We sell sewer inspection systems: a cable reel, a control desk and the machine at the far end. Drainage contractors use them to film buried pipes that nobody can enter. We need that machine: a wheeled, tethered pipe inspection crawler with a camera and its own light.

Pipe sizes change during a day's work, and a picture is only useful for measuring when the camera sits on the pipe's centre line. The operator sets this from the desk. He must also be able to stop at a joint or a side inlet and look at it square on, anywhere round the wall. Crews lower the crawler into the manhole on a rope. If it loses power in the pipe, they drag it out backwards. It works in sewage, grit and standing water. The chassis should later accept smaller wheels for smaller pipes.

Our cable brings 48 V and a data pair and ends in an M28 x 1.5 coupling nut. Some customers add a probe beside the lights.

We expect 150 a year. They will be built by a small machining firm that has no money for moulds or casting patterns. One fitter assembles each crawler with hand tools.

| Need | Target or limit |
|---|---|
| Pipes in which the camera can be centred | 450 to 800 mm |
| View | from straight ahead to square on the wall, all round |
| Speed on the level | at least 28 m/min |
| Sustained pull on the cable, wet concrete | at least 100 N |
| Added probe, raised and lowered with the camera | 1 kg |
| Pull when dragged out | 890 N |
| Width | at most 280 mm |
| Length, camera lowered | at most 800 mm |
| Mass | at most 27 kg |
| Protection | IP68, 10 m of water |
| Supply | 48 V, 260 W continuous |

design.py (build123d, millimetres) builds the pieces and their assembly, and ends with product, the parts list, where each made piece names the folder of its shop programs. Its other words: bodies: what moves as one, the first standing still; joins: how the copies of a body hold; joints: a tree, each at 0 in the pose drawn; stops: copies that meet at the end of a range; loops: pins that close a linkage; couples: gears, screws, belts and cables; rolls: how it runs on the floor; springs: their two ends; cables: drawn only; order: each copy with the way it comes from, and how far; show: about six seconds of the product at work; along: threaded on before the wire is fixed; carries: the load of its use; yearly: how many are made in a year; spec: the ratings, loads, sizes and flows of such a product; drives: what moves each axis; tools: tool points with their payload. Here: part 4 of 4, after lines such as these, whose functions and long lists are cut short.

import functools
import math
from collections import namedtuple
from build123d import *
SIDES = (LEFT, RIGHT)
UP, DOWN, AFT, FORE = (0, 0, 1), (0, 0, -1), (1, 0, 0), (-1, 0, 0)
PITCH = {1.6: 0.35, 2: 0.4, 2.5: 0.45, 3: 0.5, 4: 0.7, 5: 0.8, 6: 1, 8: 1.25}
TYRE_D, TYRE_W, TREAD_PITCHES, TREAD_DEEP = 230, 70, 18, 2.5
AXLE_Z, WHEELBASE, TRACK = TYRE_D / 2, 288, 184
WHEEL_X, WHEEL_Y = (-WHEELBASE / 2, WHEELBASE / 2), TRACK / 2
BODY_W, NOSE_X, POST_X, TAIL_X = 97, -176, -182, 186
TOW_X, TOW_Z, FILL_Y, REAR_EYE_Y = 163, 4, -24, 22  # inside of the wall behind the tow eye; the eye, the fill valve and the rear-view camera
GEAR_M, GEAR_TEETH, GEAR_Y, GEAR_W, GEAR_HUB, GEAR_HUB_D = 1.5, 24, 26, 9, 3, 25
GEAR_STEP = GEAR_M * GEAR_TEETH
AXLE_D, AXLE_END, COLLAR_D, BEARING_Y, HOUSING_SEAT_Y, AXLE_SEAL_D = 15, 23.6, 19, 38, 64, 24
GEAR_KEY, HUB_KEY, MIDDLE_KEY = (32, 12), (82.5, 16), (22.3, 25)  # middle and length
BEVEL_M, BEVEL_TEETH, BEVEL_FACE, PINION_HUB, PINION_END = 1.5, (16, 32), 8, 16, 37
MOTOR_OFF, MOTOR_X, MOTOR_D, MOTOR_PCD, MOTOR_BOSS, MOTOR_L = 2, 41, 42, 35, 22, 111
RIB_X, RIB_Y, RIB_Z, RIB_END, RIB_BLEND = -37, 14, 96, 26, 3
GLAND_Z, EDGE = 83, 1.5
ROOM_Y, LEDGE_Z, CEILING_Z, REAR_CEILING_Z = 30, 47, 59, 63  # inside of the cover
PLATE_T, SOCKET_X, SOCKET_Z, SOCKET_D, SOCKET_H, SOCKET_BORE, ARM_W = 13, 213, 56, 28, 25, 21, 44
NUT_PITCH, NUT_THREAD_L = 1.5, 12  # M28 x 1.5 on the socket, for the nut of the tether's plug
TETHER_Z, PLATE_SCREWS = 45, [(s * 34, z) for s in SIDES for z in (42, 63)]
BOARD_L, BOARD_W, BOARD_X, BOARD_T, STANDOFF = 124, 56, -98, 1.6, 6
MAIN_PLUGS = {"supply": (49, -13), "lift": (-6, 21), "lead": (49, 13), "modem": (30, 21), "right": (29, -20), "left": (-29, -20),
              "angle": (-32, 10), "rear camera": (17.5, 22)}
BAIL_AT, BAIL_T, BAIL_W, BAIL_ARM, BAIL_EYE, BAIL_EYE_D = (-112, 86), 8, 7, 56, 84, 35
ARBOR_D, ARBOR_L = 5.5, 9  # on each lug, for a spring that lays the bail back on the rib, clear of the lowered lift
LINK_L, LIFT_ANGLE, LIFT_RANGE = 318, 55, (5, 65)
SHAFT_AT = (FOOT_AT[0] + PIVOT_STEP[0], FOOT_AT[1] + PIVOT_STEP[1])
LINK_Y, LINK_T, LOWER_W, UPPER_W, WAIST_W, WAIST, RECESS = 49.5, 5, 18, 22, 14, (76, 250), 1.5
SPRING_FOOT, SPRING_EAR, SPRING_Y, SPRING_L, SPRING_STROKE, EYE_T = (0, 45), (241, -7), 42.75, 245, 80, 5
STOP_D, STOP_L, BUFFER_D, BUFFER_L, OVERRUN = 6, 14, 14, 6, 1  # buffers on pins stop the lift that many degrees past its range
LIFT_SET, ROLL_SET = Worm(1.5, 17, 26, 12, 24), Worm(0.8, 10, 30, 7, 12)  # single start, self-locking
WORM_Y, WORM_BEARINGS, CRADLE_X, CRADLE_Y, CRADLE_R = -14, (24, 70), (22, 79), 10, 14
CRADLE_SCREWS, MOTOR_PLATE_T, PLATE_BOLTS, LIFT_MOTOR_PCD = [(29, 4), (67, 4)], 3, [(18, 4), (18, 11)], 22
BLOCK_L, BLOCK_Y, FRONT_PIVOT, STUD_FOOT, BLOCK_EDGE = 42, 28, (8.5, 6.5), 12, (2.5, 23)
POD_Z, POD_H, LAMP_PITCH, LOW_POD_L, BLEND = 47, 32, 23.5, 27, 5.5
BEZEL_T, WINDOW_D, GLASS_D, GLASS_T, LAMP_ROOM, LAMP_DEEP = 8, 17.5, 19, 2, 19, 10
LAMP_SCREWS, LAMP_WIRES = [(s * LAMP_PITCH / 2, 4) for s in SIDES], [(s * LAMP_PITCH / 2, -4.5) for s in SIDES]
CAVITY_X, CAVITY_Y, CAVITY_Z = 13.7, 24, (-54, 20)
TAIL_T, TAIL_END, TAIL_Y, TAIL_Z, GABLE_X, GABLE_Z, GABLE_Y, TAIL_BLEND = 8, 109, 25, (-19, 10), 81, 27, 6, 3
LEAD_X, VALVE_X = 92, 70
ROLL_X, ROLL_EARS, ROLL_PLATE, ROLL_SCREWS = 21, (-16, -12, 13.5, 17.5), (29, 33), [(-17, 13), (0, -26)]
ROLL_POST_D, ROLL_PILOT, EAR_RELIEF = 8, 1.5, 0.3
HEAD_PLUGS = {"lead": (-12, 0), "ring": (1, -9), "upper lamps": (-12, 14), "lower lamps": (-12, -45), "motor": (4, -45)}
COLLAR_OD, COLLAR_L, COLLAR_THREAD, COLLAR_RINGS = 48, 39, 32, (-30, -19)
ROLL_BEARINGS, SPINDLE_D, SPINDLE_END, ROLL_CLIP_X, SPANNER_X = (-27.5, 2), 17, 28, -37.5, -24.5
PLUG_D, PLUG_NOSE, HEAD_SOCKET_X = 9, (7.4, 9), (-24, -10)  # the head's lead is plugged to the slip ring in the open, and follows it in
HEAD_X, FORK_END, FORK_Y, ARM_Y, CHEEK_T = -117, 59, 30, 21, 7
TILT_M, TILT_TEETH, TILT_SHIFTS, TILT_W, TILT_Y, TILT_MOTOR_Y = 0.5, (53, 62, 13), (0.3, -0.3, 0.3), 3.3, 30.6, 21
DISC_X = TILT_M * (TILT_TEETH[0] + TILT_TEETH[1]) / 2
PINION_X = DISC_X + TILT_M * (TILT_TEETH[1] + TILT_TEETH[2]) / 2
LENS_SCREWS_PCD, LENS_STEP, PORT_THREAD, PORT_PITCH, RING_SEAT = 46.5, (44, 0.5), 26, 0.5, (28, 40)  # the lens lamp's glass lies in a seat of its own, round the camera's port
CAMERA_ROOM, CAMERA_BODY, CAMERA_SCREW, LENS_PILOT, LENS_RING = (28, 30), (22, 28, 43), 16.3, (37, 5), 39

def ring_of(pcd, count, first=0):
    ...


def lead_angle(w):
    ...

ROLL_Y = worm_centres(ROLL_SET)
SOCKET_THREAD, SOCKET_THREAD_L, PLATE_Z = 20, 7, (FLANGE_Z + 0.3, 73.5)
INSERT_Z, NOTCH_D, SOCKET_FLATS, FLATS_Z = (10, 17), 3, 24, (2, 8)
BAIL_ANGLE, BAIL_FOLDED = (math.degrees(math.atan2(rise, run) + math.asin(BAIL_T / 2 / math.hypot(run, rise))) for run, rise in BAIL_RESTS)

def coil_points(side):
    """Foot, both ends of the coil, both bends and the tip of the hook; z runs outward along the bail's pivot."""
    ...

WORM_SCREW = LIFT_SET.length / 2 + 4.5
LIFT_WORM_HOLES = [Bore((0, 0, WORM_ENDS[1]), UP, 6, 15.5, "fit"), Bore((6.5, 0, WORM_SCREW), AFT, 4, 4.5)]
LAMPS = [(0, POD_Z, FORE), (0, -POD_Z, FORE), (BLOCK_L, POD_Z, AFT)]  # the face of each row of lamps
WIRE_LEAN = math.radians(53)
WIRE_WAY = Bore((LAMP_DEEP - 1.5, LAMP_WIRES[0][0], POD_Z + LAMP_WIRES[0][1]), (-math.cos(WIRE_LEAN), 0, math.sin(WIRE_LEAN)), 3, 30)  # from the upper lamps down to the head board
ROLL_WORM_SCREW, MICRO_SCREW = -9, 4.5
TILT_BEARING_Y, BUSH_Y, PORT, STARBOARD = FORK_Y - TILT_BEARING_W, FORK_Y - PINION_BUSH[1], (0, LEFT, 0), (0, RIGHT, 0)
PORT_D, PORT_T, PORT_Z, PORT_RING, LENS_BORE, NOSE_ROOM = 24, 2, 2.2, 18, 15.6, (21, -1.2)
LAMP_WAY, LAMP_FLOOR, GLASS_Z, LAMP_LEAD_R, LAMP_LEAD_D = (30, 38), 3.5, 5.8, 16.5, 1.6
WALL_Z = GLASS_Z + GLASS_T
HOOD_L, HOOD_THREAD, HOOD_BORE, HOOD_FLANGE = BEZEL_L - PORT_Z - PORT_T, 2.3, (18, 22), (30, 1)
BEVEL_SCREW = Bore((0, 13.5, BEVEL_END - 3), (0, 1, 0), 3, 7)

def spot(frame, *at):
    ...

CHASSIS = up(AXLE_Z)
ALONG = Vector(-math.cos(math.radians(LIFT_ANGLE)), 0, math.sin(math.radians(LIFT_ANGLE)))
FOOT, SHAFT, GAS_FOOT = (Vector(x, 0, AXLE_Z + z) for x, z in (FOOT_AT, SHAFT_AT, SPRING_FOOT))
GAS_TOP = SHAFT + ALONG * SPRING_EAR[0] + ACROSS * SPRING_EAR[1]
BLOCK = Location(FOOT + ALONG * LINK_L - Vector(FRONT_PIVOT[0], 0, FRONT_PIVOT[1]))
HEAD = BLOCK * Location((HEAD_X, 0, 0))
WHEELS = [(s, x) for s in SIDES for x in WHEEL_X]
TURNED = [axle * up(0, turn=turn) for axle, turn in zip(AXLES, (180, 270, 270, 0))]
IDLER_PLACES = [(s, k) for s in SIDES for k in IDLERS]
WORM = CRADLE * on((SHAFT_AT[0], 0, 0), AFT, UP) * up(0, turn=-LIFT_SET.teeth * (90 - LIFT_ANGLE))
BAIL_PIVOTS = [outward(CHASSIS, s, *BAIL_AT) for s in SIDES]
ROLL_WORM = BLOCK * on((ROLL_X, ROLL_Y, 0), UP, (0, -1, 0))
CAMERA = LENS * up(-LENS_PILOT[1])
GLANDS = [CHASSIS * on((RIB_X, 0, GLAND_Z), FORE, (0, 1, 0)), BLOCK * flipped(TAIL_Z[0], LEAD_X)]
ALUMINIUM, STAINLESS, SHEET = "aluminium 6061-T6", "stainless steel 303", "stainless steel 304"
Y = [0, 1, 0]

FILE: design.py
def made_of(material, finish, *names, **more):
    return {name: {"folder": name.lower().replace(" ", "_"), "material": material, "finish": finish, **more} for name in names}


def bought(what, material, finish, grams, *names, **more):
    return {name: {"bought": what, "material": material, "finish": finish, **({"grams": grams} if grams else {}), **more} for name in names}


def thread(male, d, start, end, pitch=None):
    return {"male": male, "d": d, "pitch": pitch or PITCH[d], "from": list(start), "to": list(end)}


def tapped(d, deep, places):
    return [thread(False, d, (u, v, 0), (u, v, -deep)) for u, v in places]


def some(name, *numbers):
    return [f"{name}-{k}" for k in numbers]


def lot(name, count, k=1):
    """The k-th run of that many copies."""
    return some(name, *range(count * (k - 1) + 1, count * k + 1))


def one(*names, k=1):
    return [f"{name}-{k}" for name in names]


def race(name, *numbers):
    return some(f"{name} bearing outer", *numbers) + some(f"{name} bearing inner", *numbers)


def pairs(first, second, how):
    """Joins each of the first copies to its share of the second."""
    return [[a, second[k * len(second) // len(first)], how] for k, a in enumerate(first)]


def hinge(name, on, at, axis, moves=None, **more):
    return {"name": name, "type": "hinge", "on": on, "moves": moves or name, "at": list(at), "axis": list(axis), **more}


def mesh(follows, drive, ratio, *between):
    return {"follows": follows, "drive": drive, "ratio": ratio, "between": list(between)}


def put(copies, way, travel=30):
    return {"put": copies if isinstance(copies, list) else [copies], "from": list(way), "travel": travel}


def led(copies, *path):
    return {"put": copies if isinstance(copies, list) else [copies], "path": [list(move) for move in path]}


def group(name, first, *steps):
    return {"group": name, "steps": [{"put": first if isinstance(first, list) else [first]}, *steps]}


def way(body, frame, d, *points):
    """A cable's run along straights, with bends of over three diameters' radius."""
    p = [Vector(spot(frame, *q)) for q in points]
    ways = [(b - a).normalized() for a, b in zip(p, p[1:])]
    spots = [(p[0], ways[0])]
    for at, u, v in zip(p[1:], ways, ways[1:]):
        back = 3.1 * d * math.tan(math.radians(u.get_angle(v)) / 2)
        spots += [(at - u * back, u), (at + v * back, v)]
    return [[body, list(at), list(u)] for at, u in [*spots, (p[-1], ways[-1])]]


def cable(d, body, frame, *points, finish="black rubber"):
    return {"d": d, "finish": finish, "through": way(body, frame, d, *points)}


def to_main(plug, low, aside=0, socket=10):
    """The last bend, up into a plug of the main board."""
    u, v = MAIN_PLUGS[plug]
    return [(BOARD_X + u, aside - v, low), (BOARD_X + u, aside - v, CEILING_Z - STANDOFF - BOARD_T - socket)]


def motor_leads(plug, start, *bends):
    """Two cores and the encoder's cable, side by side from a drive motor over the guard to its plug."""
    *run, end = [(*start, 31), *[(x, y, 31) for x, y in bends], *to_main(plug, 31)]
    return [cable(d, "chassis", CHASSIS, (start[0] + off, start[1] + off, 0.45 * MOTOR_D + 3), *[Vector(p) + (off, off, off) for p in run], Vector(end) + (off, off, 0), finish=finish)
            for d, off, finish in ((1.8, -1.5, POLES[0]), (2.2, 0, "black rubber"), (1.8, 1.5, POLES[1]))]


def coiled(turns, end):
    """The head's lead lies in loose turns in the spindle's bore: 60 of it can be drawn out at the back with its socket."""
    r, start, count = PLUG_D / 2 - 0.1, HEAD_SOCKET_X[0] - HEAD_X, round(4 * turns)
    rise = (end - start) / turns / math.tau
    turned = lambda k, *v: Vector(*v).rotate(Axis.X, 90 * (k - count))
    return [["fork", spot(HEAD, *turned(k, start + (end - start) * k / count, 0, -r)), list(turned(k, rise, r, 0).normalized())] for k in range(count + 1)]


def to_head(plug, *x):
    return [(at, *HEAD_PLUGS[plug]) for at in x]


SCREWS = {
    "ISO4762 M1.6x4": ["Roll motor screw", "Tilt motor screw"], "ISO4762 M2x5": ["Lamp board screw", "Slip ring screw", "Camera screw"], "ISO4762 M2x10": ["Lens screw"],
    "ISO4762 M2.5x6": ["Head board screw", "Sensor screw"], "ISO4762 M2.5x8": ["Spindle screw", "Cheek screw"], "ISO4762 M2.5x10": ["Bezel screw"],
    "ISO4762 M3x5": ["Main board screw"], "ISO4762 M3x8": ["Module screw", "Motor plate screw"], "ISO4762 M3x10": ["Axle cap screw", "Lift cap screw", "Tail housing screw"], "ISO4762 M3x25": ["Roll bracket screw"],
    "ISO4762 M4x8": ["Hub cap screw"], "ISO4762 M6x12": ["Wheel screw"], "ISO4762 M4x10": ["Lug screw", "Drive motor screw"], "ISO4762 M4x12": ["Housing screw", "Bracket screw"], "ISO4762 M4x16": ["Tail plate screw"], "ISO4762 M5x25": ["Cradle screw"],
    "ISO7380 M3x5": ["Guard screw"], "ISO7380 M3x8": ["Disc screw"], "ISO7380 M4x6": ["Clutch screw"], "ISO7380 M4x14": ["Deck screw"], "ISO7380 M4x16": ["Spring foot screw"], "ISO7380 M4x20": ["Spring ear screw"],
    "ISO7380 M5x10": ["Shaft screw"], "ISO7380 M5x16": ["Foot screw"], "ISO7380 M5x35": ["Stud screw"],
    "ISO10642 M2.5x8": ["Lift motor screw"], "ISO4017 M6x12": ["Rim bolt"], "ISO7089 M6": ["Rim washer"], "ISO10511 M4": ["Spring nut"], "ISO2338 3x16": ["Worm pin"], "ISO2338 4x12": ["Cradle dowel"],
    "ISO4026 M2x3": ["Roll worm screw"], "ISO4026 M3x5": ["Trunnion screw"], "ISO4026 M3x6": ["Bevel set screw"], "ISO4026 M4x4": ["Worm set screw"],
}
RACES = {"Axle": 6002, "Pedestal": 6800, "Middle": 6902, "Lift": 6801, "Roll": 6803}
O_RINGS = {"Housing": "35.5x1.5", "Axle cap": "25.5x1.5", "Lift cap": "24.5x1.5", "Spindle": "47.5x1.5", "Tail": "11x1.5", "Socket": "22x1.5", "Collar": "36x1.5", "Lens": "39x1.5",
           "Pin": "7.5x1.5", "Post": "4x1.5", "Window": "18x1.5", "Trunnion": "6.5x1"}
# Stock gear motors of this torque are too long for the hull: these two are short units made to order
DRIVE_MOTOR = "planetary gear motor 42 mm, 24 V 80 W, 75:1, 89 rpm, 6.5 N m, encoder"
LIFT_MOTOR = "planetary gear motor 28 mm, 24 V 8 W, 25 rpm, 1.7 N m, encoder"
ROLL_MOTOR, TILT_MOTOR_NAME = "micro gear motor 12 mm, 12 V 1.5 W, 250:1, 110 rpm, 0.06 N m, encoder", "micro gear motor 12 mm, 12 V 1.5 W, 1000:1, 24 rpm, 0.18 N m, encoder"
# A gear cutter supplies the lift's worm and wheel as a run-in set, finished to these seats; at 20 N m their flanks bear about 420 MPa (DIN 3996)
LIFT_WORM = "worm shaft, module 1.5, one start, case-hardened and ground, journals 10, hollow end 6"
LIFT_WHEEL = "throated worm wheel, module 1.5, 26 teeth, centrifugally cast CuSn12Ni, bore 22"
# The roll wheel comes from the same cutter; its flanks bear about 210 MPa at 0.55 N m, and 330 when its clutch slips
ROLL_WHEEL = "half-throated worm wheel, module 0.8, 30 teeth, CuSn12Ni, bore 17, hub bored 18.5"
NEEDLE_BEARING = "drawn cup needle bearing HK1612, 16 x 22 x 12"
TYRE, GAS_SPRING, SLIP_RING = "pneumatic tyre 9 x 2.75-4 with inner tube, 230 x 70", "gas spring with eyes 4/12, stroke 80, length 245, 100 N, stainless", "capsule slip ring 12.4 mm, 12 ways, 2 A"
MICRO_THREADS = tapped(1.6, 2, [(s * MICRO_SCREW, 0) for s in SIDES])

# Aluminium that meets the water is anodised 20 microns thick and sealed; bearing seats, pin holes and threads are plugged meanwhile
PIECES = {
    **made_of(ALUMINIUM, "aluminium", "Body", "Deck cover", "Motor bracket", "Worm cradle", "Motor plate", "Tail housing", "Roll bracket", "Fork", "Cheek", "Barrel"),
    **made_of(ALUMINIUM, "aluminium", "Tail plate", threads=[thread(False, SOCKET_THREAD, (SOCKET_X, 0, SOCKET_Z), (SOCKET_X, 0, SOCKET_Z - SOCKET_THREAD_L - 1.5), 1)]),
    **made_of(ALUMINIUM, "aluminium", "Light block", threads=[thread(False, COLLAR_THREAD, (0, 0, 0), (CAVITY_X, 0, 0), 1.5)]),
    **made_of("aluminium 5052-H32", "aluminium", "Gear guard"),
    **made_of(STAINLESS, "stainless steel", "Axle housing", "Axle cap", "Idler pin", "Hub", "Hub cap", "Bail lug", "Lift cap", "Pivot stud", "Foot pin",
              "Spring stud", "Lamp bezel", "Cheek disc", "Cheek post"),
    **made_of("stainless steel 420", "stainless steel", "Wheel axle", "Middle axle", "Lift shaft", "Spindle", "Drive trunnion", "Wire trunnion"),
    **made_of("stainless spring steel 301", "stainless steel", "Left bail spring", "Right bail spring", flexible=True),
    **made_of(STAINLESS, "stainless steel", "Tether socket", threads=[
        thread(True, SOCKET_THREAD, (0, 0, -SOCKET_THREAD_L), (0, 0, -2), 1), thread(True, SOCKET_D, (0, 0, SOCKET_H), (0, 0, SOCKET_H - NUT_THREAD_L), NUT_PITCH)]),
    **made_of(STAINLESS, "stainless steel", "Collar", threads=[thread(True, COLLAR_THREAD, (0, 0, 2.5), (0, 0, ROLL_BEARINGS[1] + 8), 1.5)]),
    **made_of(STAINLESS, "stainless steel", "Lens bezel", threads=[thread(False, PORT_THREAD, (0, 0, WALL_Z), (0, 0, PORT_Z + PORT_T), PORT_PITCH)]),
    **made_of(STAINLESS, "blackened steel", "Window ring", threads=[thread(True, PORT_THREAD, (0, 0, 0), (0, 0, HOOD_THREAD), PORT_PITCH)]),
    **made_of(SHEET, "stainless steel", "Lower link", "Left upper link", "Right upper link", "Bail", "Clutch plate"),
    **made_of("steel C45", "steel", "Axle gear", "Idler", "Roll worm", "Tilt pinion"),
    **made_of("phosphor bronze", "bronze", "Tilt idler", "Pinion bush"),
    **made_of("brass C360", "brass", "Tilt gear"),
    **made_of("steel DC01", "#e89a0c paint", "Inner rim", "Outer rim"),
    **made_of("rubber NBR", "black rubber", "Bezel gasket", "Rear gasket"),
    **made_of("FR4", "green", "Main board", "Head board", "Lamp board"),
    **{name: {"bought": size, "material": SHEET, "finish": "stainless steel"} for size, names in SCREWS.items() for name in names},
    **{f"{name} bearing {part}": {"bought": f"BEARING {number}"} for name, number in RACES.items() for part in ("outer", "inner")},
    **bought("deep groove ball bearing 628-2Z/C3, 8 x 24 x 8", "bearing steel 100Cr6", "steel", 13, "Idler bearing outer"),
    **bought("deep groove ball bearing 628-2Z/C3, 8 x 24 x 8", "bearing steel 100Cr6", "steel", 5, "Idler bearing inner"),
    **bought("angular contact ball bearing 7900 A, 10 x 22 x 6", "bearing steel 100Cr6", "steel", 6.5, "Worm bearing outer"),
    **bought("angular contact ball bearing 7900 A, 10 x 22 x 6", "bearing steel 100Cr6", "steel", 3, "Worm bearing inner"),
    **bought("deep groove ball bearing 618/8, 8 x 16 x 4, open, greased", "bearing steel 100Cr6", "steel", 2.1, "Tilt bearing outer"),
    **bought("deep groove ball bearing 618/8, 8 x 16 x 4, open, greased", "bearing steel 100Cr6", "steel", 1, "Tilt bearing inner"),
    **bought(NEEDLE_BEARING, "case-hardened sheet steel", "bright steel", 6.6, "Pinion bearing outer"),
    **bought(NEEDLE_BEARING, "bearing steel 100Cr6 needles in a steel cage", "bright steel", 5.4, "Pinion bearing inner"),
    **bought(LIFT_WORM, "case-hardening steel 16MnCr5", "steel", 57, "Lift worm", threads=[thread(False, 4, LIFT_WORM_HOLES[1].at, (2.5, 0, WORM_SCREW))]),
    **bought(LIFT_WHEEL, "phosphor bronze", "bronze", 91, "Lift wheel"),
    **bought(ROLL_WHEEL, "phosphor bronze", "bronze", 25, "Roll wheel"),
    **{f"{name} O-ring": {"bought": f"ORING {size}", "material": "rubber NBR", "finish": "black rubber"} for name, size in O_RINGS.items()},
    **bought("O-ring 258 x 2", "rubber NBR", "black rubber", 3, "Deck O-ring"),
    **bought("O-ring 55 x 1.5, 50 Shore A", "rubber NBR", "black rubber", 0.4, "Cheek O-ring"),
    **bought("rotary shaft seal 15 x 24 x 7, pressure type with dust lip, 5 bar, fkm", "rubber FKM", "black rubber", 4.5, "Axle seal"),
    **bought("rotary shaft seal 12 x 19 x 5, pressure type with dust lip, 5 bar, fkm", "rubber FKM", "black rubber", 2, "Lift seal"),
    **bought("rotary shaft seal 20 x 35 x 7, pressure type with dust lip, 5 bar, fkm", "rubber FKM", "black rubber", 10, "Roll seal"),
    **bought("rotary shaft seal 8 x 14 x 4, pressure type with dust lip, 5 bar, fkm", "rubber FKM", "black rubber", 0.9, "Tilt seal"),
    **bought("shaft circlip DIN 471 15 x 1, groove 14.3 x 1.1", "spring steel", "blackened steel", 0.7, "Gear circlip", flexible=True),
    **bought("bore circlip DIN 472 22 x 1, groove 23 x 1.1", "spring steel", "blackened steel", 1.1, "Worm circlip", flexible=True),
    **bought("bore circlip DIN 472 35 x 1.5, groove 37 x 1.6, stainless", "stainless spring steel 301", "stainless steel", 3.6, "Seal circlip", flexible=True),
    **bought("shim ring DIN 988 16 x 22 x 0.3", "spring steel", "steel", 0.4, "Worm shim"),
    **bought("shim ring DIN 988 20 x 28 x 0.3", "spring steel", "steel", 0.7, "Middle shim"),
    **bought("bearing shim ring 17 x 21 x 0.3", "spring steel", "steel", 0.3, "Lift shim"),
    **bought("hardened dowel pin 6 m6 x 14, stainless, ISO 8734", "stainless steel 420", "stainless steel", 3, "Stop pin"),
    **bought("polyurethane buffer sleeve 5.7 x 14 x 6, 90 Shore A", "TPU", "black rubber", 0.9, "Stop buffer"),
    **bought("shaft circlip DIN 471 17 x 1, groove 16.2 x 1.1", "spring steel", "blackened steel", 0.9, "Spindle circlip", flexible=True),
    "Idler clip": {"bought": "DIN6799 6", "flexible": True},
    **{name: {"bought": f"parallel key DIN6885 {form} 5 x 5 x {key[1]}", "material": "steel C45", "finish": "steel"}
       for name, form, key in (("Gear key", "B", GEAR_KEY), ("Middle key", "A", MIDDLE_KEY))},
    # The hub keys lie in the wet, outside the seals; keys and hubs go on with waterproof anti-seize paste
    **bought(f"parallel key DIN6885 A 5 x 5 x {HUB_KEY[1]}, stainless A4", "stainless steel 316", "stainless steel", 3, "Hub key"),
    **bought("tolerance ring for a 22 bore, 12 wide, slips at 25 N m", "stainless spring steel 301", "stainless steel", 3, "Tolerance ring"),
    **bought("tolerance ring for a 17 shaft, 6 wide, greased, slips at 1.3 N m", "stainless spring steel 301", "stainless steel", 0.5, "Roll clutch ring"),
    **bought("small washer ISO 7092 M14, 15 x 24 x 2.5", SHEET, "stainless steel", 5.4, "Clutch washer"),
    **bought("disc spring 12 x 4.2 x 0.6, 1.0 high, 515 N at 0.73", "spring steel", "blackened steel", 0.5, "Clutch spring"),
    **bought("half-length grooved pin ISO 8745 5 x 12, stainless", STAINLESS, "stainless steel", 1.8, "Bail pin"),
    **bought("sintered bronze bush 3 x 6 x 6", "sintered bronze", "bronze", 0.9, "Thrust bush"),
    **bought("plain polymer bush 3 x 4.5 x 3", "acetal (POM)", "dark grey plastic", 0.04, "Ear bush"),
    **bought("flanged polymer bush 8 x 10 x 5.5", "acetal (POM)", "dark grey plastic", 0.4, "Pivot bush"),
    **bought("washer 5.3 x 12 x 1, stainless", SHEET, "stainless steel", 0.7, "Pivot washer"),
    **bought("straight bevel gear, module 1.5, 32 teeth, case-hardened, bore 15 with keyway", "case-hardening steel 16MnCr5", "blackened steel", 70, "Bevel wheel",
             threads=[thread(False, 3, BEVEL_SCREW.at, Vector(BEVEL_SCREW.at) - Vector(0, 6, 0))]),
    **bought("straight bevel gear, module 1.5, 16 teeth, case-hardened 60 HRC, hub ground 16 h6, D-bore 10", "case-hardening steel 16MnCr5", "blackened steel", 22, "Bevel pinion"),
    **bought(DRIVE_MOTOR, "steel", "zinc steel", 930, "Drive motor", threads=tapped(4, 8, ring_of(MOTOR_PCD, 4, 45))),
    **bought(DRIVE_MOTOR, "steel C45", "steel", 20, "Drive motor shaft"),
    **bought(LIFT_MOTOR, "steel", "zinc steel", 230, "Lift motor", threads=tapped(2.5, 8, ring_of(LIFT_MOTOR_PCD, 4, 45))),
    **bought(LIFT_MOTOR, "steel C45", "steel", 6, "Lift motor shaft"),
    **bought(ROLL_MOTOR, "steel", "zinc steel", 12, "Roll motor", threads=MICRO_THREADS),
    **bought(ROLL_MOTOR, "steel C45", "steel", 1, "Roll motor shaft"),
    **bought(TILT_MOTOR_NAME, "steel", "zinc steel", 13, "Tilt motor", threads=MICRO_THREADS),
    **bought(TILT_MOTOR_NAME, "steel C45", "steel", 1, "Tilt motor shaft"),
    **bought(TYRE, "rubber", "black rubber", 680, "Tyre"),
    **bought(TYRE, "butyl rubber", "black rubber", 135, "Inner tube"),
    **bought(GAS_SPRING, SHEET, "stainless steel", 48, "Gas spring tube"),
    **bought(GAS_SPRING, SHEET, "chrome", 17, "Gas spring rod"),
    **bought(SLIP_RING, "PBT-GF30", "black plastic", 8, "Slip ring stator"),
    **bought(SLIP_RING, "PBT-GF30", "black plastic", 2, "Slip ring rotor"),
    **bought("keyed miniature circular cable socket with latch, 12 ways, 1 A, with leads", "PBT-GF30", "black plastic", 1.5, "Head socket"),
    **bought("keyed miniature circular plug with latch, 12 ways, 1 A", "PBT-GF30", "black plastic", 1.5, "Ring plug"),
    **bought("silicone sleeve 6.5 x 10 x 11.5", "silicone", "black rubber", 0.6, "Ring sleeve"),
    **bought("ring magnet 22 x 17 x 3, magnetised across, neodymium", "neodymium", "nickel-plated", 3.4, "Ring magnet"),
    **bought("potted Hall angle sensor for a ring magnet, absolute, analogue output, 3.3 V 0.04 W", "PBT-GF30", "black plastic", 1.5, "Angle sensor"),
    **bought("self-adhesive thermal gap pad 18 x 18 x 2, 5 W/mK", "silicone", "dark grey plastic", 2, "Gap pad"),
    **bought("eye bolt DIN580 M8, 140 kg, stainless", SHEET, "stainless steel", 47, "Tow eye", threads=[thread(True, 8, (0, 0, 0), (0, 0, -13))]),
    **bought("fill valve M8 x 1 with cap and seal", "brass", "nickel-plated", 6, "Fill valve", threads=[thread(True, 8, (0, 0, 0), (0, 0, -4), 1)]),
    **bought("short dome gland M12 x 1.5, nickel-plated, for 4 to 6 mm, IP68", "brass", "nickel-plated", 13, "Cable gland", threads=[thread(True, 12, (0, 0, 0), (0, 0, -6), 1.5)]),
    **bought("threaded board pillar M3, 6 high, brass", "brass", "brass", 1.3, "Standoff",
             threads=[thread(True, 3, (0, 0, 0), (0, 0, -6)), thread(False, 3, (0, 0, STANDOFF), (0, 0, STANDOFF - 5))]),
    **bought("DC converter, quarter brick, 48 V to 24 V, 400 W", "aluminium", "black plastic", 75, "Converter"),
    **bought("two-wire tether modem module, 24 V 3 W", "aluminium", "black plastic", 18, "Modem"),
    **bought("six-pin sealed connector insert, 60 V 10 A", "PBT-GF30", "black plastic", 6, "Socket insert"),
    **bought("zoom camera module, 8 megapixels, 10 x, serial control of zoom and focus, 12 V 3 W", "aluminium", "black plastic", 55, "Camera"),
    **bought("ring of 12 white LEDs on a black aluminium board, 37.6 x 30.4, 12 V 1.5 W", "aluminium", "black plastic", 1.3, "Lens lamp"),
    **bought("sealed rear-view camera M12 x 1, 24 V 1 W", SHEET, "blackened steel", 9, "Rear camera", threads=[thread(True, 12, (0, 0, 0), (0, 0, -12), 1)]),
    **bought("LED reflector 18 x 9", "PC", "chrome", 0.4, "Reflector"),
    **bought("toughened glass disc 19 x 2", "glass", "clear", 1.4, "Lamp glass"),
    **bought("smoked glass disc 19 x 2", "glass", "dark grey plastic", 1.4, "Dark glass"),
    **bought("nylon tube 1/16 inch, bore 1.1, 8.5 long", "PA12", "black plastic", 0.01, "Lead sleeve"),
    **bought("toughened glass ring 39.8 x 28.2 x 2", "glass", "clear", 3.1, "Ring glass"),
    **bought("sapphire window 24 x 2", "glass", "clear", 3.6, "Window"),
}

WHEEL_NAMES, SIDE_NAMES = ["left drive", "left rear wheel", "right drive", "right rear wheel"], ["left", "right"]
BODIES = {
    "chassis": ["Body-1"],
    **{name: [*one("Wheel axle", "Gear key", "Axle gear", "Gear circlip", "Hub key", "Hub", "Inner rim", "Outer rim", "Tyre", "Inner tube", "Hub cap", "Wheel screw", k=k),
              *lot("Axle bearing inner", 2, k), *lot("Rim washer", 4, k), *lot("Rim bolt", 4, k), *lot("Hub cap screw", 3, k)] for k, name in enumerate(WHEEL_NAMES, 1)},
    **{f"idler {k}": one("Idler", "Idler bearing outer", k=k) for k in range(1, 13)},
    **{body: copies for k, side in enumerate(SIDE_NAMES, 1) for body, copies in (
        (f"{side} middle axle", [*one("Middle axle", "Middle key", "Pedestal bearing inner", "Middle bearing inner", "Bevel wheel", "Bevel set screw", k=k), f"Axle gear-{4 + k}"]),
        (f"{side} pinion", one("Bevel pinion", "Pinion bearing inner", "Drive motor shaft", k=k)),
        (f"{side} lower link", [f"Lower link-{k}", *some("Pivot bush", k, 4 + k)]),
        (f"{side} spring rod", [f"Gas spring rod-{k}"]), (f"{side} spring tube", [f"Gas spring tube-{k}"]))},
    "bail": ["Bail-1", *lot("Bail pin", 2)],
    "upper links": [*one("Lift shaft", "Tolerance ring", "Lift wheel", "Clutch washer", "Ring magnet", "Left upper link", "Right upper link"), "Gear circlip-5", *lot("Lift bearing inner", 2), *lot("Pivot bush", 2, 2),
                    *lot("Pivot washer", 2, 4), *lot("Shaft screw", 2), *lot("Spring stud", 2, 2), *lot("Spring ear screw", 2), *lot("Spring nut", 2)],
    "lift worm": [*one("Lift worm", "Worm set screw", "Lift motor shaft"), *lot("Worm bearing inner", 2)],
    "light block": [*one("Light block", "Rear gasket", "Dark glass", "Tail housing", "Collar", "Collar O-ring", "Roll seal", "Seal circlip", "Roll bracket", "Ear bush", "Roll motor", "Slip ring stator", "Head board"),
                    *one("Cable gland", "Fill valve", k=2), *[copy for name, count in (
                        ("Pivot stud", 4), ("Pivot washer", 4), ("Stud screw", 4), ("Lamp board", 3), ("Lamp board screw", 6), ("Reflector", 9), ("Bezel gasket", 2), ("Lamp bezel", 3), ("Lamp glass", 8),
                        ("Bezel screw", 12), ("Tail housing screw", 4), ("Roll bearing outer", 2), ("Roll bracket screw", 2), ("Roll motor screw", 2), ("Slip ring screw", 2), ("Head board screw", 3))
                        for copy in lot(name, count)]],
    "roll worm": one("Roll worm", "Roll worm screw", "Worm pin", "Thrust bush", "Roll motor shaft"),
    "fork": [*one("Fork", "Spindle", "Spindle circlip", "Spindle O-ring", "Roll wheel", "Roll clutch ring", "Head socket", "Ring plug", "Ring sleeve", "Slip ring rotor", "Tilt motor", "Pinion bush"), "Ring magnet-2",
             *lot("Spindle screw", 4), *lot("Cheek screw", 8),
             *[copy for name in ("Roll bearing inner", "Cheek", "Cheek O-ring", "Cheek post", "Post O-ring", "Cheek disc", "Disc screw", "Tilt seal", "Tilt bearing outer", "Tilt motor screw") for copy in lot(name, 2)]],
    "barrel": [*one("Barrel", "Drive trunnion", "Wire trunnion", "Tilt gear", "Clutch plate", "Clutch spring", "Clutch screw", "Camera", "Lens lamp", "Ring glass", "Lens bezel", "Lens O-ring",
                    "Lead sleeve", "Window O-ring", "Window", "Window ring"), *lot("Tilt bearing inner", 2), *lot("Trunnion O-ring", 2), *lot("Trunnion screw", 2), *lot("Camera screw", 2), *lot("Lens screw", 6)],
    "tilt idler": ["Tilt idler-1"],
    "tilt pinion": one("Tilt pinion", "Tilt motor shaft"),
}

# Screws of pivots, wheels, gears, trunnions and the tilt clutch, the collar and the socket go in with medium thread locker; gears, seals and clutches are greased
JOINS = [
    *pairs(lot("Idler pin", 12), ["Body-1"], "press"), *pairs(lot("Idler bearing outer", 12), lot("Idler", 12), "press"),
    *pairs(lot("Pinion bearing outer", 2), lot("Motor bracket", 2), "press"), *pairs(lot("Bevel pinion", 2), lot("Drive motor shaft", 2), "glue"),  # retaining compound; the flat drives
    *pairs(lot("Axle bearing outer", 8), lot("Axle housing", 4), "press"), *pairs(lot("Axle bearing inner", 8), lot("Wheel axle", 4), "press"),
    *pairs(lot("Axle seal", 6), lot("Axle housing", 4) + lot("Axle cap", 2), "press"),
    *pairs(lot("Pedestal bearing outer", 2) + lot("Middle bearing outer", 2), ["Body-1"], "press"),
    *pairs(lot("Pedestal bearing inner", 2) + lot("Middle bearing inner", 2), 2 * lot("Middle axle", 2), "press"),
    *pairs(lot("Lift bearing outer", 2) + lot("Lift seal", 2), 2 * lot("Lift cap", 2), "press"), *pairs(lot("Lift bearing inner", 2), ["Lift shaft-1"], "press"),
    *pairs(one("Lift shaft", "Lift wheel"), ["Tolerance ring-1"], "press"),  # the lift's slip clutch, taken as fast
    *pairs(one("Spindle", "Roll wheel"), ["Roll clutch ring-1"], "press"),  # the roll's slip clutch, taken as fast
    *pairs(lot("Worm bearing inner", 2), ["Lift worm-1"], "press"), *pairs(lot("Worm bearing outer", 2), ["Worm cradle-1"], "press"),
    *pairs(lot("Gap pad", 2), ["Deck cover-1"], "glue"), *pairs(lot("Cradle dowel", 2), ["Deck cover-1"], "press"),
    *pairs(lot("Stop pin", 4), one("Deck cover", "Body"), "press"), *pairs(lot("Stop buffer", 4), lot("Stop pin", 4), "press"),
    *pairs(lot("Ring magnet", 2), one("Lift shaft", "Spindle"), "glue"), *pairs(one("Lens lamp", "Ring glass", "Lead sleeve"), ["Lens bezel-1"], "glue"),
    *pairs(lot("Pivot bush", 6), [*lot("Lower link", 2), "Left upper link-1", "Right upper link-1", *lot("Lower link", 2)], "press"),
    *pairs(lot("Bail pin", 2), ["Bail-1"], "press"), ["Socket insert-1", "Tether socket-1", "glue"],
    *pairs([*lot("Roll bearing outer", 2), "Roll seal-1"], ["Collar-1"], "press"), *pairs(lot("Roll bearing inner", 2), ["Spindle-1"], "press"),
    *pairs(one("Slip ring rotor", "Ring plug", "Spindle"), ["Ring sleeve-1"], "press"), ["Head socket-1", "Ring plug-1", "snap"],  # the soft sleeve turns the rotor without loading it sideways
    ["Ear bush-1", "Roll bracket-1", "press"], ["Worm pin-1", "Roll worm-1", "glue"],  # retaining compound: a press would bear on the motor's shaft
    *pairs([*lot("Tilt seal", 2), *lot("Tilt bearing outer", 2), *lot("Cheek post", 2), "Pinion bush-1"], ["Fork-1"], "press"), *pairs(lot("Tilt bearing inner", 2), one("Drive trunnion", "Wire trunnion"), "press"),
    *pairs([*one("Fill valve", "Cable gland"), *one("Fill valve", "Cable gland", k=2), "Rear camera-1"], one("Body", "Deck cover", "Tail housing", "Tail housing", "Body"), "glue"),  # thread sealant
    *pairs(lot("Reflector", 9), lot("Lamp board", 3), "glue"), *pairs([*lot("Lamp glass", 4), "Dark glass-1", *lot("Lamp glass", 4, 2)], lot("Lamp bezel", 3), "glue"),
]

GAS_L, BAIL_SWING = (GAS_TOP - GAS_FOOT).length, BAIL_ANGLE + BAIL_FOLDED - 180
JOINTS = [
    *[hinge(name, "chassis", (x, s * WHEEL_Y, AXLE_Z), Y) for name, (s, x) in zip(WHEEL_NAMES, WHEELS)],
    *[hinge(f"idler {n}", "chassis", (k * GEAR_STEP, s * (GEAR_Y + GEAR_W / 2), AXLE_Z), Y) for n, (s, k) in enumerate(IDLER_PLACES, 1)],
    hinge("lift", "chassis", SHAFT, Y, "upper links", range=[a - LIFT_ANGLE for a in LIFT_RANGE]),
    hinge("lift worm", "chassis", WORM.position, AFT),
    hinge("block pivot", "upper links", SHAFT + ALONG * LINK_L, Y, "light block"),
    *[joint for s, side in zip(SIDES, SIDE_NAMES) for joint in (
        hinge(f"{side} middle axle", "chassis", (0, s * BEARING_Y, AXLE_Z), Y), hinge(f"{side} pinion", "chassis", (s * MOTOR_X, s * MOTOR_OFF, AXLE_Z), AFT),
        hinge(f"{side} lower link", "chassis", FOOT + Vector(0, s * (LINK_Y + LINK_T / 2), 0), Y), hinge(f"{side} spring rod", "chassis", GAS_FOOT + Vector(0, s * SPRING_Y, 0), Y),
        {**hinge(f"{side} spring tube", f"{side} spring rod", (GAS_FOOT + GAS_TOP) / 2 + Vector(0, s * SPRING_Y, 0), (GAS_TOP - GAS_FOOT).normalized()), "type": "slide",
         "range": [SPRING_L - SPRING_STROKE - GAS_L, SPRING_L - GAS_L]})],
    hinge("bail", "chassis", (BAIL_AT[0], 0, AXLE_Z + BAIL_AT[1]), Y, range=[BAIL_SWING, 0], holds_by="hand"),
    hinge("head roll", "light block", BLOCK.position, AFT, "fork"),
    hinge("roll worm", "light block", ROLL_WORM.position, UP),
    hinge("head tilt", "fork", HEAD.position, Y, "barrel", range=[-90, 90]),
    hinge("tilt idler", "fork", spot(HEAD, DISC_X, -TILT_Y, 0), Y), hinge("tilt pinion", "fork", spot(HEAD, PINION_X, -TILT_Y, 0), Y),
]


def train(k):
    """One side's gears from nose to tail, and the bevel pair that drives them."""
    idlers, side = [(f"idler {n}", f"Idler-{n}") for n in range(6 * k - 5, 6 * k + 1)], SIDE_NAMES[k - 1]
    middle = (f"{side} middle axle", f"Axle gear-{4 + k}")
    row = [(WHEEL_NAMES[2 * k - 2], f"Axle gear-{2 * k - 1}"), *idlers[:3], middle, *idlers[3:], (WHEEL_NAMES[2 * k - 1], f"Axle gear-{2 * k}")]
    return [*[mesh(b[0], a[0], -1, b[1], a[1]) for a, b in zip(row, row[1:])], mesh(f"{side} pinion", middle[0], -BEVEL_TEETH[1] / BEVEL_TEETH[0], *one("Bevel pinion", "Bevel wheel", k=k))]

def side_steps(k):
    """Gear train, middle axle and axle cartridges of one side."""
    s = SIDES[k - 1]
    out, inward = (0, s, 0), (0, -s, 0)
    steps = [put(race("Pedestal", k), out, 50)]
    for n in range(6 * k - 5, 6 * k + 1):
        steps += [group(f"pin {n}", f"Idler pin-{n}", put(f"Pin O-ring-{n}", inward, 25)), put(f"@pin {n}", out),
                  group(f"idler {n}", f"Idler-{n}", put(race("Idler", n), inward, 10)), led(f"@idler {n}", (0, -s * 12, 0), (0, 0, 50))]
    steps += [put(lot("Idler clip", 6, k), UP, 40), led(f"Axle gear-{4 + k}", (0, -s * 10, 0), (0, 0, 50)), put(f"Bevel wheel-{k}", UP, 55),
              group(f"middle axle {k}", f"Middle axle-{k}", put(f"Middle key-{k}", (-s, 0, 0), 6)), put(f"@middle axle {k}", out, 50), put(f"Bevel set screw-{k}", UP),
              put(race("Middle", k), out), put(f"Middle shim-{k}", out, 20), group(f"axle cap {k}", f"Axle cap-{k}", put(f"Axle seal-{4 + k}", inward, 14), put(f"Axle cap O-ring-{k}", inward, 6)),
              put(f"@axle cap {k}", out, 20), put(lot("Axle cap screw", 3, k), out, 12)]
    for n in (2 * k - 1, 2 * k):
        key = Vector(spot(TURNED[n - 1], 1, 0, 0)) - TURNED[n - 1].position
        # The outer bearing is pressed on the bare axle; a sleeve on its outer ring then pushes both into the housing
        steps += [group(f"axle {n}", f"Wheel axle-{n}", put(race("Axle", 2 * n), out, 40)),
                  group(f"cartridge {n}", f"Axle housing-{n}", put(f"Axle seal-{n}", inward, 40), put(f"@axle {n}", inward, 60),
                        put(race("Axle", 2 * n - 1), inward), put(f"Housing O-ring-{n}", inward), put(one("Gear key", "Hub key", k=n), key, 6)),
                  put(f"@cartridge {n}", out), put(lot("Housing screw", 4, n), out, 14), led(f"Axle gear-{n}", (0, -s * 15, 0), (0, 0, 50)), led(f"Gear circlip-{n}", (0, -s * 4, 0), (0, 0, 45))]
    return steps


def motor_steps(k):
    s = SIDES[k - 1]
    return [group(f"motor {k}", f"Motor bracket-{k}", put(race("Pinion", k), (-s, 0, 0), 16), put(one("Drive motor", "Drive motor shaft", k=k), (s, 0, 0)),
                  put(lot("Drive motor screw", 4, k), (-s, 0, 0), 22), put(f"Bevel pinion-{k}", (-s, 0, 0))),
            led(f"@motor {k}", (s * 8, 0, 0), (0, 0, 55)), put(lot("Bracket screw", 2, k), UP, 60)]


def lift_cap_steps(k):
    s = SIDES[k - 1]
    return [group(f"lift cap {k}", f"Lift cap-{k}", put(f"Lift seal-{k}", (0, -s, 0), 15), put(f"Lift shim-{k}", (0, -s, 0), 8), put(race("Lift", k), (0, -s, 0), 8),
                  put(f"Lift cap O-ring-{k}", (0, -s, 0), 6)),
            put(f"@lift cap {k}", (0, s, 0)), put(lot("Lift cap screw", 4, k), (0, s, 0), 12)]


def arm_steps(k):
    """Post, seal and trunnion in one arm of the fork. The bearing is pressed on the bare trunnion, and goes in with it under a sleeve on its outer ring."""
    s, trunnion = SIDES[k - 1], one("Drive trunnion", "Wire trunnion")[k - 1]
    return [put(f"Cheek post-{k}", (0, s, 0), 10), put(f"Post O-ring-{k}", (0, s, 0), 4), put(f"Tilt seal-{k}", (0, s, 0), 12),
            group(f"trunnion {k}", trunnion, put(race("Tilt", k), (0, -s, 0), 18), put(f"Trunnion O-ring-{k}", (0, -s, 0), 10)), put(f"@trunnion {k}", (0, s, 0), 18), put(f"Trunnion screw-{k}", FORE, 30)]


def cheek_steps(k):
    s = SIDES[k - 1]
    return [group(f"cheek {k}", f"Cheek-{k}", put(f"Cheek O-ring-{k}", (0, -s, 0), 4)), put(f"@cheek {k}", (0, s, 0), 8), put(lot("Cheek screw", 4, k), (0, s, 0), 12),
            put(f"Cheek disc-{k}", (0, s, 0), 5), put(f"Disc screw-{k}", (0, s, 0), 10)]


def lamp_steps(k):
    out, glasses = LAMPS[k - 1][2], [lot("Lamp glass", 3), [*some("Lamp glass", 4, 5), "Dark glass-1"], some("Lamp glass", 6, 7, 8)][k - 1]
    return [put(f"Lamp board-{k}", out, 12), put(lot("Lamp board screw", 2, k), out, 16), put(lot("Reflector", 3, k), out, 12), put(f"Bezel gasket-{k}" if k < 3 else "Rear gasket-1", out, 5),
            group(f"bezel {k}", f"Lamp bezel-{k}", put(glasses, -Vector(out), 5)), put(f"@bezel {k}", out, 10), put(lot("Bezel screw", 4, k), out, 16)]


def link_steps(k):
    s, upper = SIDES[k - 1], one("Left upper link", "Right upper link")[k - 1]
    out, inward = (0, s, 0), (0, -s, 0)
    return [put([f"Foot pin-{k}", f"Spring stud-{k}", *some("Stop pin", k, 2 + k)], out, 12), put(some("Stop buffer", k, 2 + k), out, 8),
            group(f"gas spring {k}", one("Gas spring tube", "Gas spring rod", k=k), put(f"Spring stud-{2 + k}", out, 8)), put(f"@gas spring {k}", out, 15), put(f"Spring foot screw-{k}", out, 18),
            group(f"lower link {k}", f"Lower link-{k}", put(some("Pivot bush", k, 4 + k), inward, 6)), put(f"@lower link {k}", out, 10),
            group(f"upper link {k}", upper, put(f"Pivot bush-{2 + k}", inward, 6)), put(f"@upper link {k}", out, 10),
            put(some("Pivot washer", 4 + k, 6 + k), out, 5), put(one("Foot screw", "Shaft screw", "Spring ear screw", k=k), out, 22), put(f"Spring nut-{k}", inward, 10)]


def wheel_steps(n):
    s = WHEELS[n - 1][0]
    out = (0, s, 0)
    return [group(f"wheel {n}", f"Hub-{n}", put(f"Inner rim-{n}", out), put(one("Tyre", "Inner tube", k=n), out, 70), put(f"Outer rim-{n}", out, 40), put(lot("Rim washer", 4, n), out), put(lot("Rim bolt", 4, n), out),
                  put(f"Hub cap-{n}", out), put(lot("Hub cap screw", 3, n), out)), put(f"@wheel {n}", out, 50), put(f"Wheel screw-{n}", out)]


ORDER = [
    {"put": ["Body-1"]}, *side_steps(1), *side_steps(2), *motor_steps(1), *motor_steps(2), put(one("Fill valve", "Rear camera"), AFT, 15), put("Tow eye-1", AFT, 15),
    put(lot("Standoff", 3, 3), UP, 15), put("Gear guard-1", UP, 10), put(lot("Guard screw", 3), UP, 10), put("Deck O-ring-1", UP, 5),
    group("worm", "Lift worm-1", put(race("Worm", 1), FORE, 12), put(race("Worm", 2), AFT, 12)),
    group("cradle", "Worm cradle-1", put("@worm", AFT, 60), put("Worm shim-1", AFT, 5), put("Worm circlip-1", AFT, 5),
          group("lift motor", "Motor plate-1", put(one("Lift motor", "Lift motor shaft"), AFT, 25), put(lot("Lift motor screw", 4), FORE, 10)), put("@lift motor", AFT, 20),
          put(lot("Motor plate screw", 2), AFT, 10), put("Worm set screw-1", Vector(spot(WORM, 1, 0, 0)) - WORM.position, 15), put("Angle sensor-1", STARBOARD, 5), put(lot("Sensor screw", 2), STARBOARD, 10)),
    group("lift shaft", "Lift shaft-1", put("Tolerance ring-1", PORT, 50), put("Ring magnet-1", STARBOARD, 52)),
    group("tail", "Tail plate-1", put("Tail O-ring-1", FORE, 4), put("Socket O-ring-1", UP, 4), put("Tether socket-1", UP, 10), put("Socket insert-1", UP)),
    # The cover is built and wired upside down, with the tail on it; the body's three leads are plugged in while it is held 150 over the body
    group("deck", "Deck cover-1", put(lot("Cradle dowel", 2), DOWN), put("Lift wheel-1", DOWN, 60), put("@lift shaft", STARBOARD, 100), put("Clutch washer-1", PORT, 40), put("Gear circlip-5", PORT, 40),
          *lift_cap_steps(1), *lift_cap_steps(2), put("@tail", AFT, 20), put(lot("Tail plate screw", 4), AFT, 18),
          put(one("Converter", "Modem"), DOWN, 40), put(lot("Module screw", 4), DOWN, 45), put("@cradle", DOWN), put(lot("Cradle screw", 2), DOWN),
          put(lot("Standoff", 6), DOWN, 40), put(lot("Gap pad", 2), DOWN), put("Main board-1", DOWN), put(lot("Main board screw", 6), DOWN), put("Cable gland-1", FORE, 10),
          put(lot("Bail lug", 2), UP, 5), put(lot("Lug screw", 4), UP, 12), put("Bail-1", UP), put("Bail pin-1", PORT, 18), put("Bail pin-2", STARBOARD, 18),
          *[led(f"{side.title()} bail spring-1", (0, -s * (ARBOR_L + 1), 0), (0, 0, 30)) for s, side in zip(SIDES, SIDE_NAMES)]),
    put("@deck", UP, 15), put(lot("Deck screw", 16), UP, 16),
    group("lens", "Lens bezel-1", put("Lead sleeve-1", AFT, 10), put("Lens lamp-1", FORE, 8), put("Ring glass-1", FORE, 6), put("Window O-ring-1", FORE, 10), put("Window-1", FORE, 10),
          put("Window ring-1", FORE, 10), put("Camera-1", AFT, 10), put(lot("Camera screw", 2), AFT, 50)),
    group("collar", "Collar-1", put(race("Roll", 1), FORE, 18), put(race("Roll", 2), AFT, 10), put("Roll seal-1", FORE, 12), put("Seal circlip-1", FORE, 5)),
    group("spindle", "Spindle-1", put("Spindle O-ring-1", FORE, 5)),
    group("head", "Fork-1", led(one("Tilt motor", "Tilt motor shaft"), (0, 10.3, 0), (20, 0, 0)), put(lot("Tilt motor screw", 2), PORT, 14), put("Pinion bush-1", PORT, 10), put("Barrel-1", FORE, 60),
          *arm_steps(1), *arm_steps(2), put("Tilt gear-1", PORT, 6), put("Clutch plate-1", PORT, 6), put("Clutch spring-1", PORT, 6), put("Clutch screw-1", PORT, 10),
          put("Tilt idler-1", PORT, 6), put("Tilt pinion-1", PORT, 12),
          put("@spindle", AFT, 8), put(lot("Spindle screw", 4), AFT, 10), put("Lens O-ring-1", FORE, 4), put("@lens", FORE, 55), put(lot("Lens screw", 6), FORE, 14), *cheek_steps(1), *cheek_steps(2),
          put("@collar", AFT, 70), put("Spindle circlip-1", AFT, 24), put("Roll clutch ring-1", AFT, 24), put("Roll wheel-1", AFT, 24), put("Ring magnet-2", AFT, 6)),
    # The head's socket is drawn out of the spindle on its lead, latched to the plug in plain view and tested; then all slides in at any angle
    group("slip ring", one("Slip ring stator", "Slip ring rotor"), put("Ring sleeve-1", FORE, 8), put("Ring plug-1", FORE, 8), put("Head socket-1", FORE, 12)),
    group("roll drive", "Roll bracket-1", put("Ear bush-1", DOWN, 6), put(one("Roll motor", "Roll motor shaft"), DOWN, 12), put(lot("Roll motor screw", 2), UP, 40), led("Roll worm-1", (0, 0, 6), (-20, 0, 0)),
          put("Roll worm screw-1", PORT, 5), put("Thrust bush-1", FORE, 15), put("Worm pin-1", UP, 18)),
    group("tail housing", "Tail housing-1", put("Cable gland-2", DOWN, 8), put("Fill valve-2", UP, 6)),
    group("light block", "Light block-1", *lamp_steps(1), *lamp_steps(2), put("Collar O-ring-1", FORE, 4), put("@head", FORE),
          led("@roll drive", (ROLL_PILOT, 0, 0), (5.5, 0, 7 * math.tan(math.radians(lead_angle(ROLL_SET)))), (25, 0, 0)), put(lot("Roll bracket screw", 2), AFT, 35),
          put("@slip ring", AFT, 70), put(lot("Slip ring screw", 2), AFT, 15), put("Head board-1", AFT, 8), put(lot("Head board screw", 3), AFT, 12), *lamp_steps(3),
          put("@tail housing", AFT, 10), put(lot("Tail housing screw", 4), AFT, 10), put(some("Pivot stud", 1, 3), PORT, 14), put(some("Pivot stud", 2, 4), STARBOARD, 14)),
    *link_steps(1), put("@light block", STARBOARD, 110), *link_steps(2),
    *[step for k, out in ((1, PORT), (2, STARBOARD)) for step in (put(some("Pivot washer", k, 2 + k), out, 5), put(some("Stud screw", k, 2 + k), out, 36))],
    *[step for n in range(1, 5) for step in wheel_steps(n)],
]

POLES, PIN_TAILS, LAMP_WIRE = ("black plastic", "red plastic"), SOCKET_Z + INSERT_Z[0] - 4, LAMP_WIRES[0]
UPPER_WIRE, LOWER_WIRE = (s * POD_Z + LAMP_WIRE[1] for s in (1, -1))
OVER_BRACKET = CAVITY_Z[1] - 0.75
LAMP_RUNS = [[(40, 15.5), (40, OVER_BRACKET), (WIRE_WAY.at[0] + (UPPER_WIRE - OVER_BRACKET) / math.tan(WIRE_LEAN), OVER_BRACKET), (WIRE_WAY.at[0], UPPER_WIRE)],
             [(BLOCK_L - LAMP_DEEP + BOARD_T, UPPER_WIRE + 0.8), (LAMP_DEEP - BOARD_T, UPPER_WIRE + 0.8)],
             [(33, HEAD_PLUGS["lower lamps"][1]), (28, HEAD_PLUGS["lower lamps"][1]), (18, LOWER_WIRE), (LAMP_DEEP - BOARD_T, LOWER_WIRE)]]
product = {
    "name": "Pipe inspection crawler",
    "yearly": 150,
    "pieces": PIECES,
    "bodies": BODIES,
    "joins": JOINS,
    "joints": JOINTS,
    "stops": [*[{"joint": "bail", "at": at, "between": one("Bail", "Deck cover")} for at in (BAIL_SWING, 0)],
              *[{"joint": "lift", "at": end + s * OVERRUN - LIFT_ANGLE, "between": [link, buffer]}
                for s, end, link, buffer in zip(SIDES, LIFT_RANGE, ("Lower link-2", "Right upper link-1"), some("Stop buffer", 2, 4))]],
    "springs": [{"copy": f"{side.title()} bail spring-1", "from": ["chassis", spot(pivot, *coil_points(s)[0])], "to": ["bail", spot(pivot, *coil_points(s)[-1])]}
                for s, side, pivot in zip(SIDES, SIDE_NAMES, BAIL_PIVOTS)],
    "loops": [loop for s, side in zip(SIDES, SIDE_NAMES) for loop in (
        {"between": [f"{side} lower link", "light block"], "at": list(FOOT + ALONG * LINK_L + Vector(0, s * (LINK_Y + LINK_T / 2), 0)), "axis": Y},
        {"between": [f"{side} spring tube", "upper links"], "at": list(GAS_TOP + Vector(0, s * SPRING_Y, 0)), "axis": Y})],
    "couples": [
        *train(1), *train(2), mesh("lift worm", "lift", LIFT_SET.teeth, "Lift worm-1", "Lift wheel-1"), mesh("roll worm", "head roll", -ROLL_SET.teeth, "Roll worm-1", "Roll wheel-1"),
        mesh("tilt idler", "head tilt", -TILT_TEETH[0] / TILT_TEETH[1], "Tilt idler-1", "Tilt gear-1"), mesh("tilt pinion", "tilt idler", -TILT_TEETH[1] / TILT_TEETH[2], "Tilt pinion-1", "Tilt idler-1")],
    "drives": [
        # At the wheels: 6.5 N m, the 2:1 bevel pair, and 14% lost in it, four spur meshes and the seals
        *[{"joint": f"{side} drive", "by": one("Drive motor", "Drive motor shaft", k=k), "rated": 11, "peak": 17, "speed": 266} for k, side in enumerate(SIDE_NAMES, 1)],
        {"joint": "lift", "by": one("Lift motor", "Lift motor shaft"), "rated": 20, "peak": 25, "speed": 5.7},  # its clutch sets the peak
        {"joint": "head roll", "by": one("Roll motor", "Roll motor shaft"), "rated": 0.55, "peak": 1.1, "speed": 22},  # its clutch slips at 1.3
        {"joint": "head tilt", "by": one("Tilt motor", "Tilt motor shaft"), "rated": 0.4, "peak": 0.55, "speed": 34}],  # its bridge sets the peak; its clutch slips at 0.65
    "tools": [{"on": "Light block-1", "at": spot(BLOCK, BLOCK_L / 2, 0, POD_Z + POD_H / 2), "payload_kg": 1}],
    "rolls": {"along": list(FORE), "wheels": [[name, f"Tyre-{k}"] for k, name in enumerate(WHEEL_NAMES, 1)]},
    # Rails
    #   48 V, 5.3 A, 8.5 A peak: tether socket to the converter, two cores of 1 mm2. Its fuse and the stop button are on the cable reel; the button cuts it, and with it all drives.
    #   24 V, 10 A, 16 A peak: converter to the main board, two cores of 0.75 mm2 a pole, behind its 15 A blade fuse; 1.1 A of it goes up the red lead, behind a 1.5 A fuse that resets itself.
    #   12 V, 1.8 A, 2.6 A peak: on the head board, for lamps, roll and tilt motors and the camera.
    #   3.3 V, 0.1 A: by a step-down converter on each of the two boards, for controller, sensors and encoders.
    # Loads
    #   Left and right drive motor, 4.2 A: a DRV8873 bridge each, which limits it to 6.5 A, two cores of 0.75 mm2; encoder cable to the controller's timers.
    #     While the lift moves, the controller holds each to 4 A, which keeps the whole within 260 W.
    #     With power on, the bridge shorts the motor to brake it. A relay in one lead of each motor is open without power or link, and above 26 V on the rail:
    #     a dead crawler is pulled out by its tether with its motors turning idle, and they feed nothing back.
    #   Lift motor, 0.5 A: DRV8871, limit 1.6 A; encoder; one six-core cable. The worm holds it. Angle sensor: three cores to the main board.
    #   Attitude sensor: on the main board. Pressure sensors: one on each board. Rear camera, 0.04 A at 24 V: its own plug on the main board, which switches between the two pictures.
    #   Modem: tether's data pair in, 24 V and serial link from the main board. The bridges stop when the link is lost.
    #   Roll motor, 0.2 A: DRV8871 on the head board; encoder; six-core cable. Tilt motor: the same, limit 0.18 A, through the slip ring.
    #   Camera, 0.25 A, its serial line for zoom and focus, and the lens lamp, 0.13 A: through the slip ring, the right cheek and the hollow trunnion.
    #   Lamps: three boards of 0.25 A; they and the lens lamp are switched and dimmed by the head board.
    # Zero: lift and roll read their angles from ring magnets on their own shafts, past the clutch and without moving. The barrel creeps to the fork just past 90 degrees and stalls there on the current limit,
    #   before its clutch slips; the encoder sees that, and the count is set.
    # Filling: from the tail housing's valve through the light block, round the slip ring, along the spindle's groove into the fork, and on to both cheeks and, by the hollow trunnion, the barrel.
    "cables": [
        *[cable(2.2, "chassis", CHASSIS, (215.25, 3.9 * s, PIN_TAILS), (215.25, 3 * s, TETHER_Z - 0.7), (205, 1.2 * s, TETHER_Z - 0.7), (160, 1.2 * s, TETHER_Z - 0.7), (152, 9 + 3 * s, 55), (144, 9 + 3 * s, 55),
                finish=finish) for s, finish in zip(SIDES, POLES)],
        cable(2.2, "chassis", CHASSIS, (210.75, 0, PIN_TAILS), (210.75, 0, TETHER_Z + 1.3), (159, 0, TETHER_Z + 1.3), (151, -14, 55), (143, -14, 55)),
        *[cable(1.8, "chassis", CHASSIS, (104, y + 2, 55), (97, y + 2, 55), (85, y + 2, 38), (0, y, 38), (-22, y - 5, 34), *to_main("supply", 34, y - 18), finish=POLES[y > 18]) for y in (15, 17, 19, 21)],
        cable(2, "chassis", CHASSIS, (105, -15, 55.5), (97, -15, 55.5), (94, 24, 44), (20, 20.5, 44), (-10, 20, 44), (-30, -22, 34), *to_main("modem", 34, socket=4.5)),
        # The leads of the drive motors and the rear camera lie in loops on the guard, long enough to lift the cover by 150
        *motor_leads("left", (-147, -2), (-134, -12), (-62, -12), (-62, 6), (-108, 6)),
        *motor_leads("right", (147, 2), (134, 19), (12, 19), (12, -17), (-6, -17), (-6, 19)),
        cable(1.5, "chassis", CHASSIS, (TAIL_X - 12, REAR_EYE_Y, TOW_Z), (160, REAR_EYE_Y, TOW_Z), (160, REAR_EYE_Y, 35), (140, 27, 35), (38, 27, 35), (17, 13, 35), (17, -20, 35), (3, -20, 35), (3, 8, 35),
              (-12, 8, 35), (-30, -26, 36), (-62, -27, 36), *to_main("rear camera", 36, socket=4.5)),
        cable(3, "chassis", CHASSIS, (155, 1.6, 32), (155, 14, 41), (90, 14, 41), (70, 24, 41), (34, 24, 41), (0, 11, 41), (-20, -1, 38), (-60, -9, 36), (-84, -12, 31.5), *to_main("lift", 31.5)),
        cable(1.5, "chassis", CHASSIS, (SHAFT_AT[0] - 8, CRADLE_Y + 2, 46), (33, CRADLE_Y + 2, 46), (20, 13, 44), (-20, -5, 41), (-50, -4, 33), (-100, -4, 37), *to_main("angle", 37, socket=4.5)),
        cable(3, "chassis", CHASSIS, (RIB_X + 6, 0, GLAND_Z), (-19, 0, GLAND_Z), (-19, -5, 55), (-19, -15, 31), *to_main("lead", 31, socket=8)),
        {"d": 5.5, "finish": "#c8401c plastic", "through": [
            ["chassis", spot(GLANDS[0], 0, 0, -6), list(FORE)], ["chassis", spot(GLANDS[0], 0, 0, 16), list(FORE)], ["chassis", spot(GLANDS[0], 0, -17.5, 33.5), list(UP)],
            ["chassis", spot(CHASSIS, -26, 28, 140), [0.15, 0.1, 1]], ["light block", spot(GLANDS[1], -14, 16, 50), [-0.1, -0.1, 1]],  # slack for the lowered lift, which needs 250 between the glands
            ["light block", spot(GLANDS[1], 0, 0, 16), list(UP)], ["light block", spot(GLANDS[1], 0, 0, -6), list(UP)]]},
        cable(2.5, "light block", BLOCK, (LEAD_X, 0, TAIL_Z[0] + 6), (LEAD_X, 0, -3), *to_head("lead", 65, 45)),
        cable(2, "light block", BLOCK, (ROLL_PLATE[1] + 1.5, 0, 0), (54, 0, 0), (54, 12.5, -5), (54 - 7, 12.5, -5), *to_head("ring", 43)),
        *[cable(1, "light block", BLOCK, *[(x, LAMP_WIRE[0] + 0.6 * s, z) for x, z in run], finish=finish) for run in LAMP_RUNS for s, finish in zip(SIDES, POLES)],
        cable(1.8, "light block", BLOCK, (ROLL_X, ROLL_Y - 5, -41.5), *to_head("motor", ROLL_X, 33)),
        {"d": 1.2, "finish": "black rubber", "through": [*coiled(3.5, 57.5), *way("fork", HEAD, 1.2, (57, 6, -4.4), (57, 19.5, -4.4), (PINION_X, 19.5, -2.4), (PINION_X, 14, -2.4))]},
        # The camera's lead is long enough to be plugged in before the barrel's mouth
        {"d": 1.6, "finish": "black rubber", "through": [
            *coiled(4, 55.5), *way("fork", HEAD, 1.6, (54.8, 6, -3.5), (54.8, 13, 1.2), (PINION_X, 21, 0), (PINION_X, 33, 0), (DISC_X, 33, 7), (0, 33, 0), (0, 28, 0)),
            *way("barrel", HEAD, 1.6, (0, 18, 0), (0, 12.1, 0), (12, 12.5, 6), (25.5, 12, 6), (25.5, 0, 7), (20, 0, 2))]},
        cable(0.8, "barrel", CAMERA, (LAMP_LEAD_R, 0, LENS_PILOT[1] + LAMP_FLOOR), (LAMP_LEAD_R, 0, -0.8), (12.2, 0, -3.4), (12.2, 0, -CAMERA_BODY[2] - 3), (5, 0, -CAMERA_BODY[2] - 3)),
    ],
    "order": ORDER,
    "show": [{"light": True, "seconds": 0.3}, {"move": {"roll": 250, "lift": -35}, "seconds": 1.6}, {"move": {"roll": 500, "lift": 0}, "seconds": 1.6}, {"move": {"head tilt": 85}, "seconds": 0.8},
             {"move": {"head roll": 360}, "seconds": 1.8}, {"move": {"head tilt": 0}, "seconds": 0.7}],
    "carries": [{"on": ["Light block-1"], "newtons": 10}],
    "spec": {"grams": 24000,
             "size": [None, TRACK + TYRE_W, None], "volts": 48, "watts": 260, "ip": 68, "mates": [["Tether socket-1", "M28x1.5"]],
             "loads": [{"on": "Tow eye-1", "newtons": 890, "way": list(AFT)}, {"on": "Bail-1", "newtons": 1100, "way": list(UP)}, {"joint": "lift", "newton_metres": 25},
                       {"in": "Body-1", "bar": 1}, {"in": "Light block-1", "bar": 1}]},  # their nitrogen filling, which matches 10 m of water
}
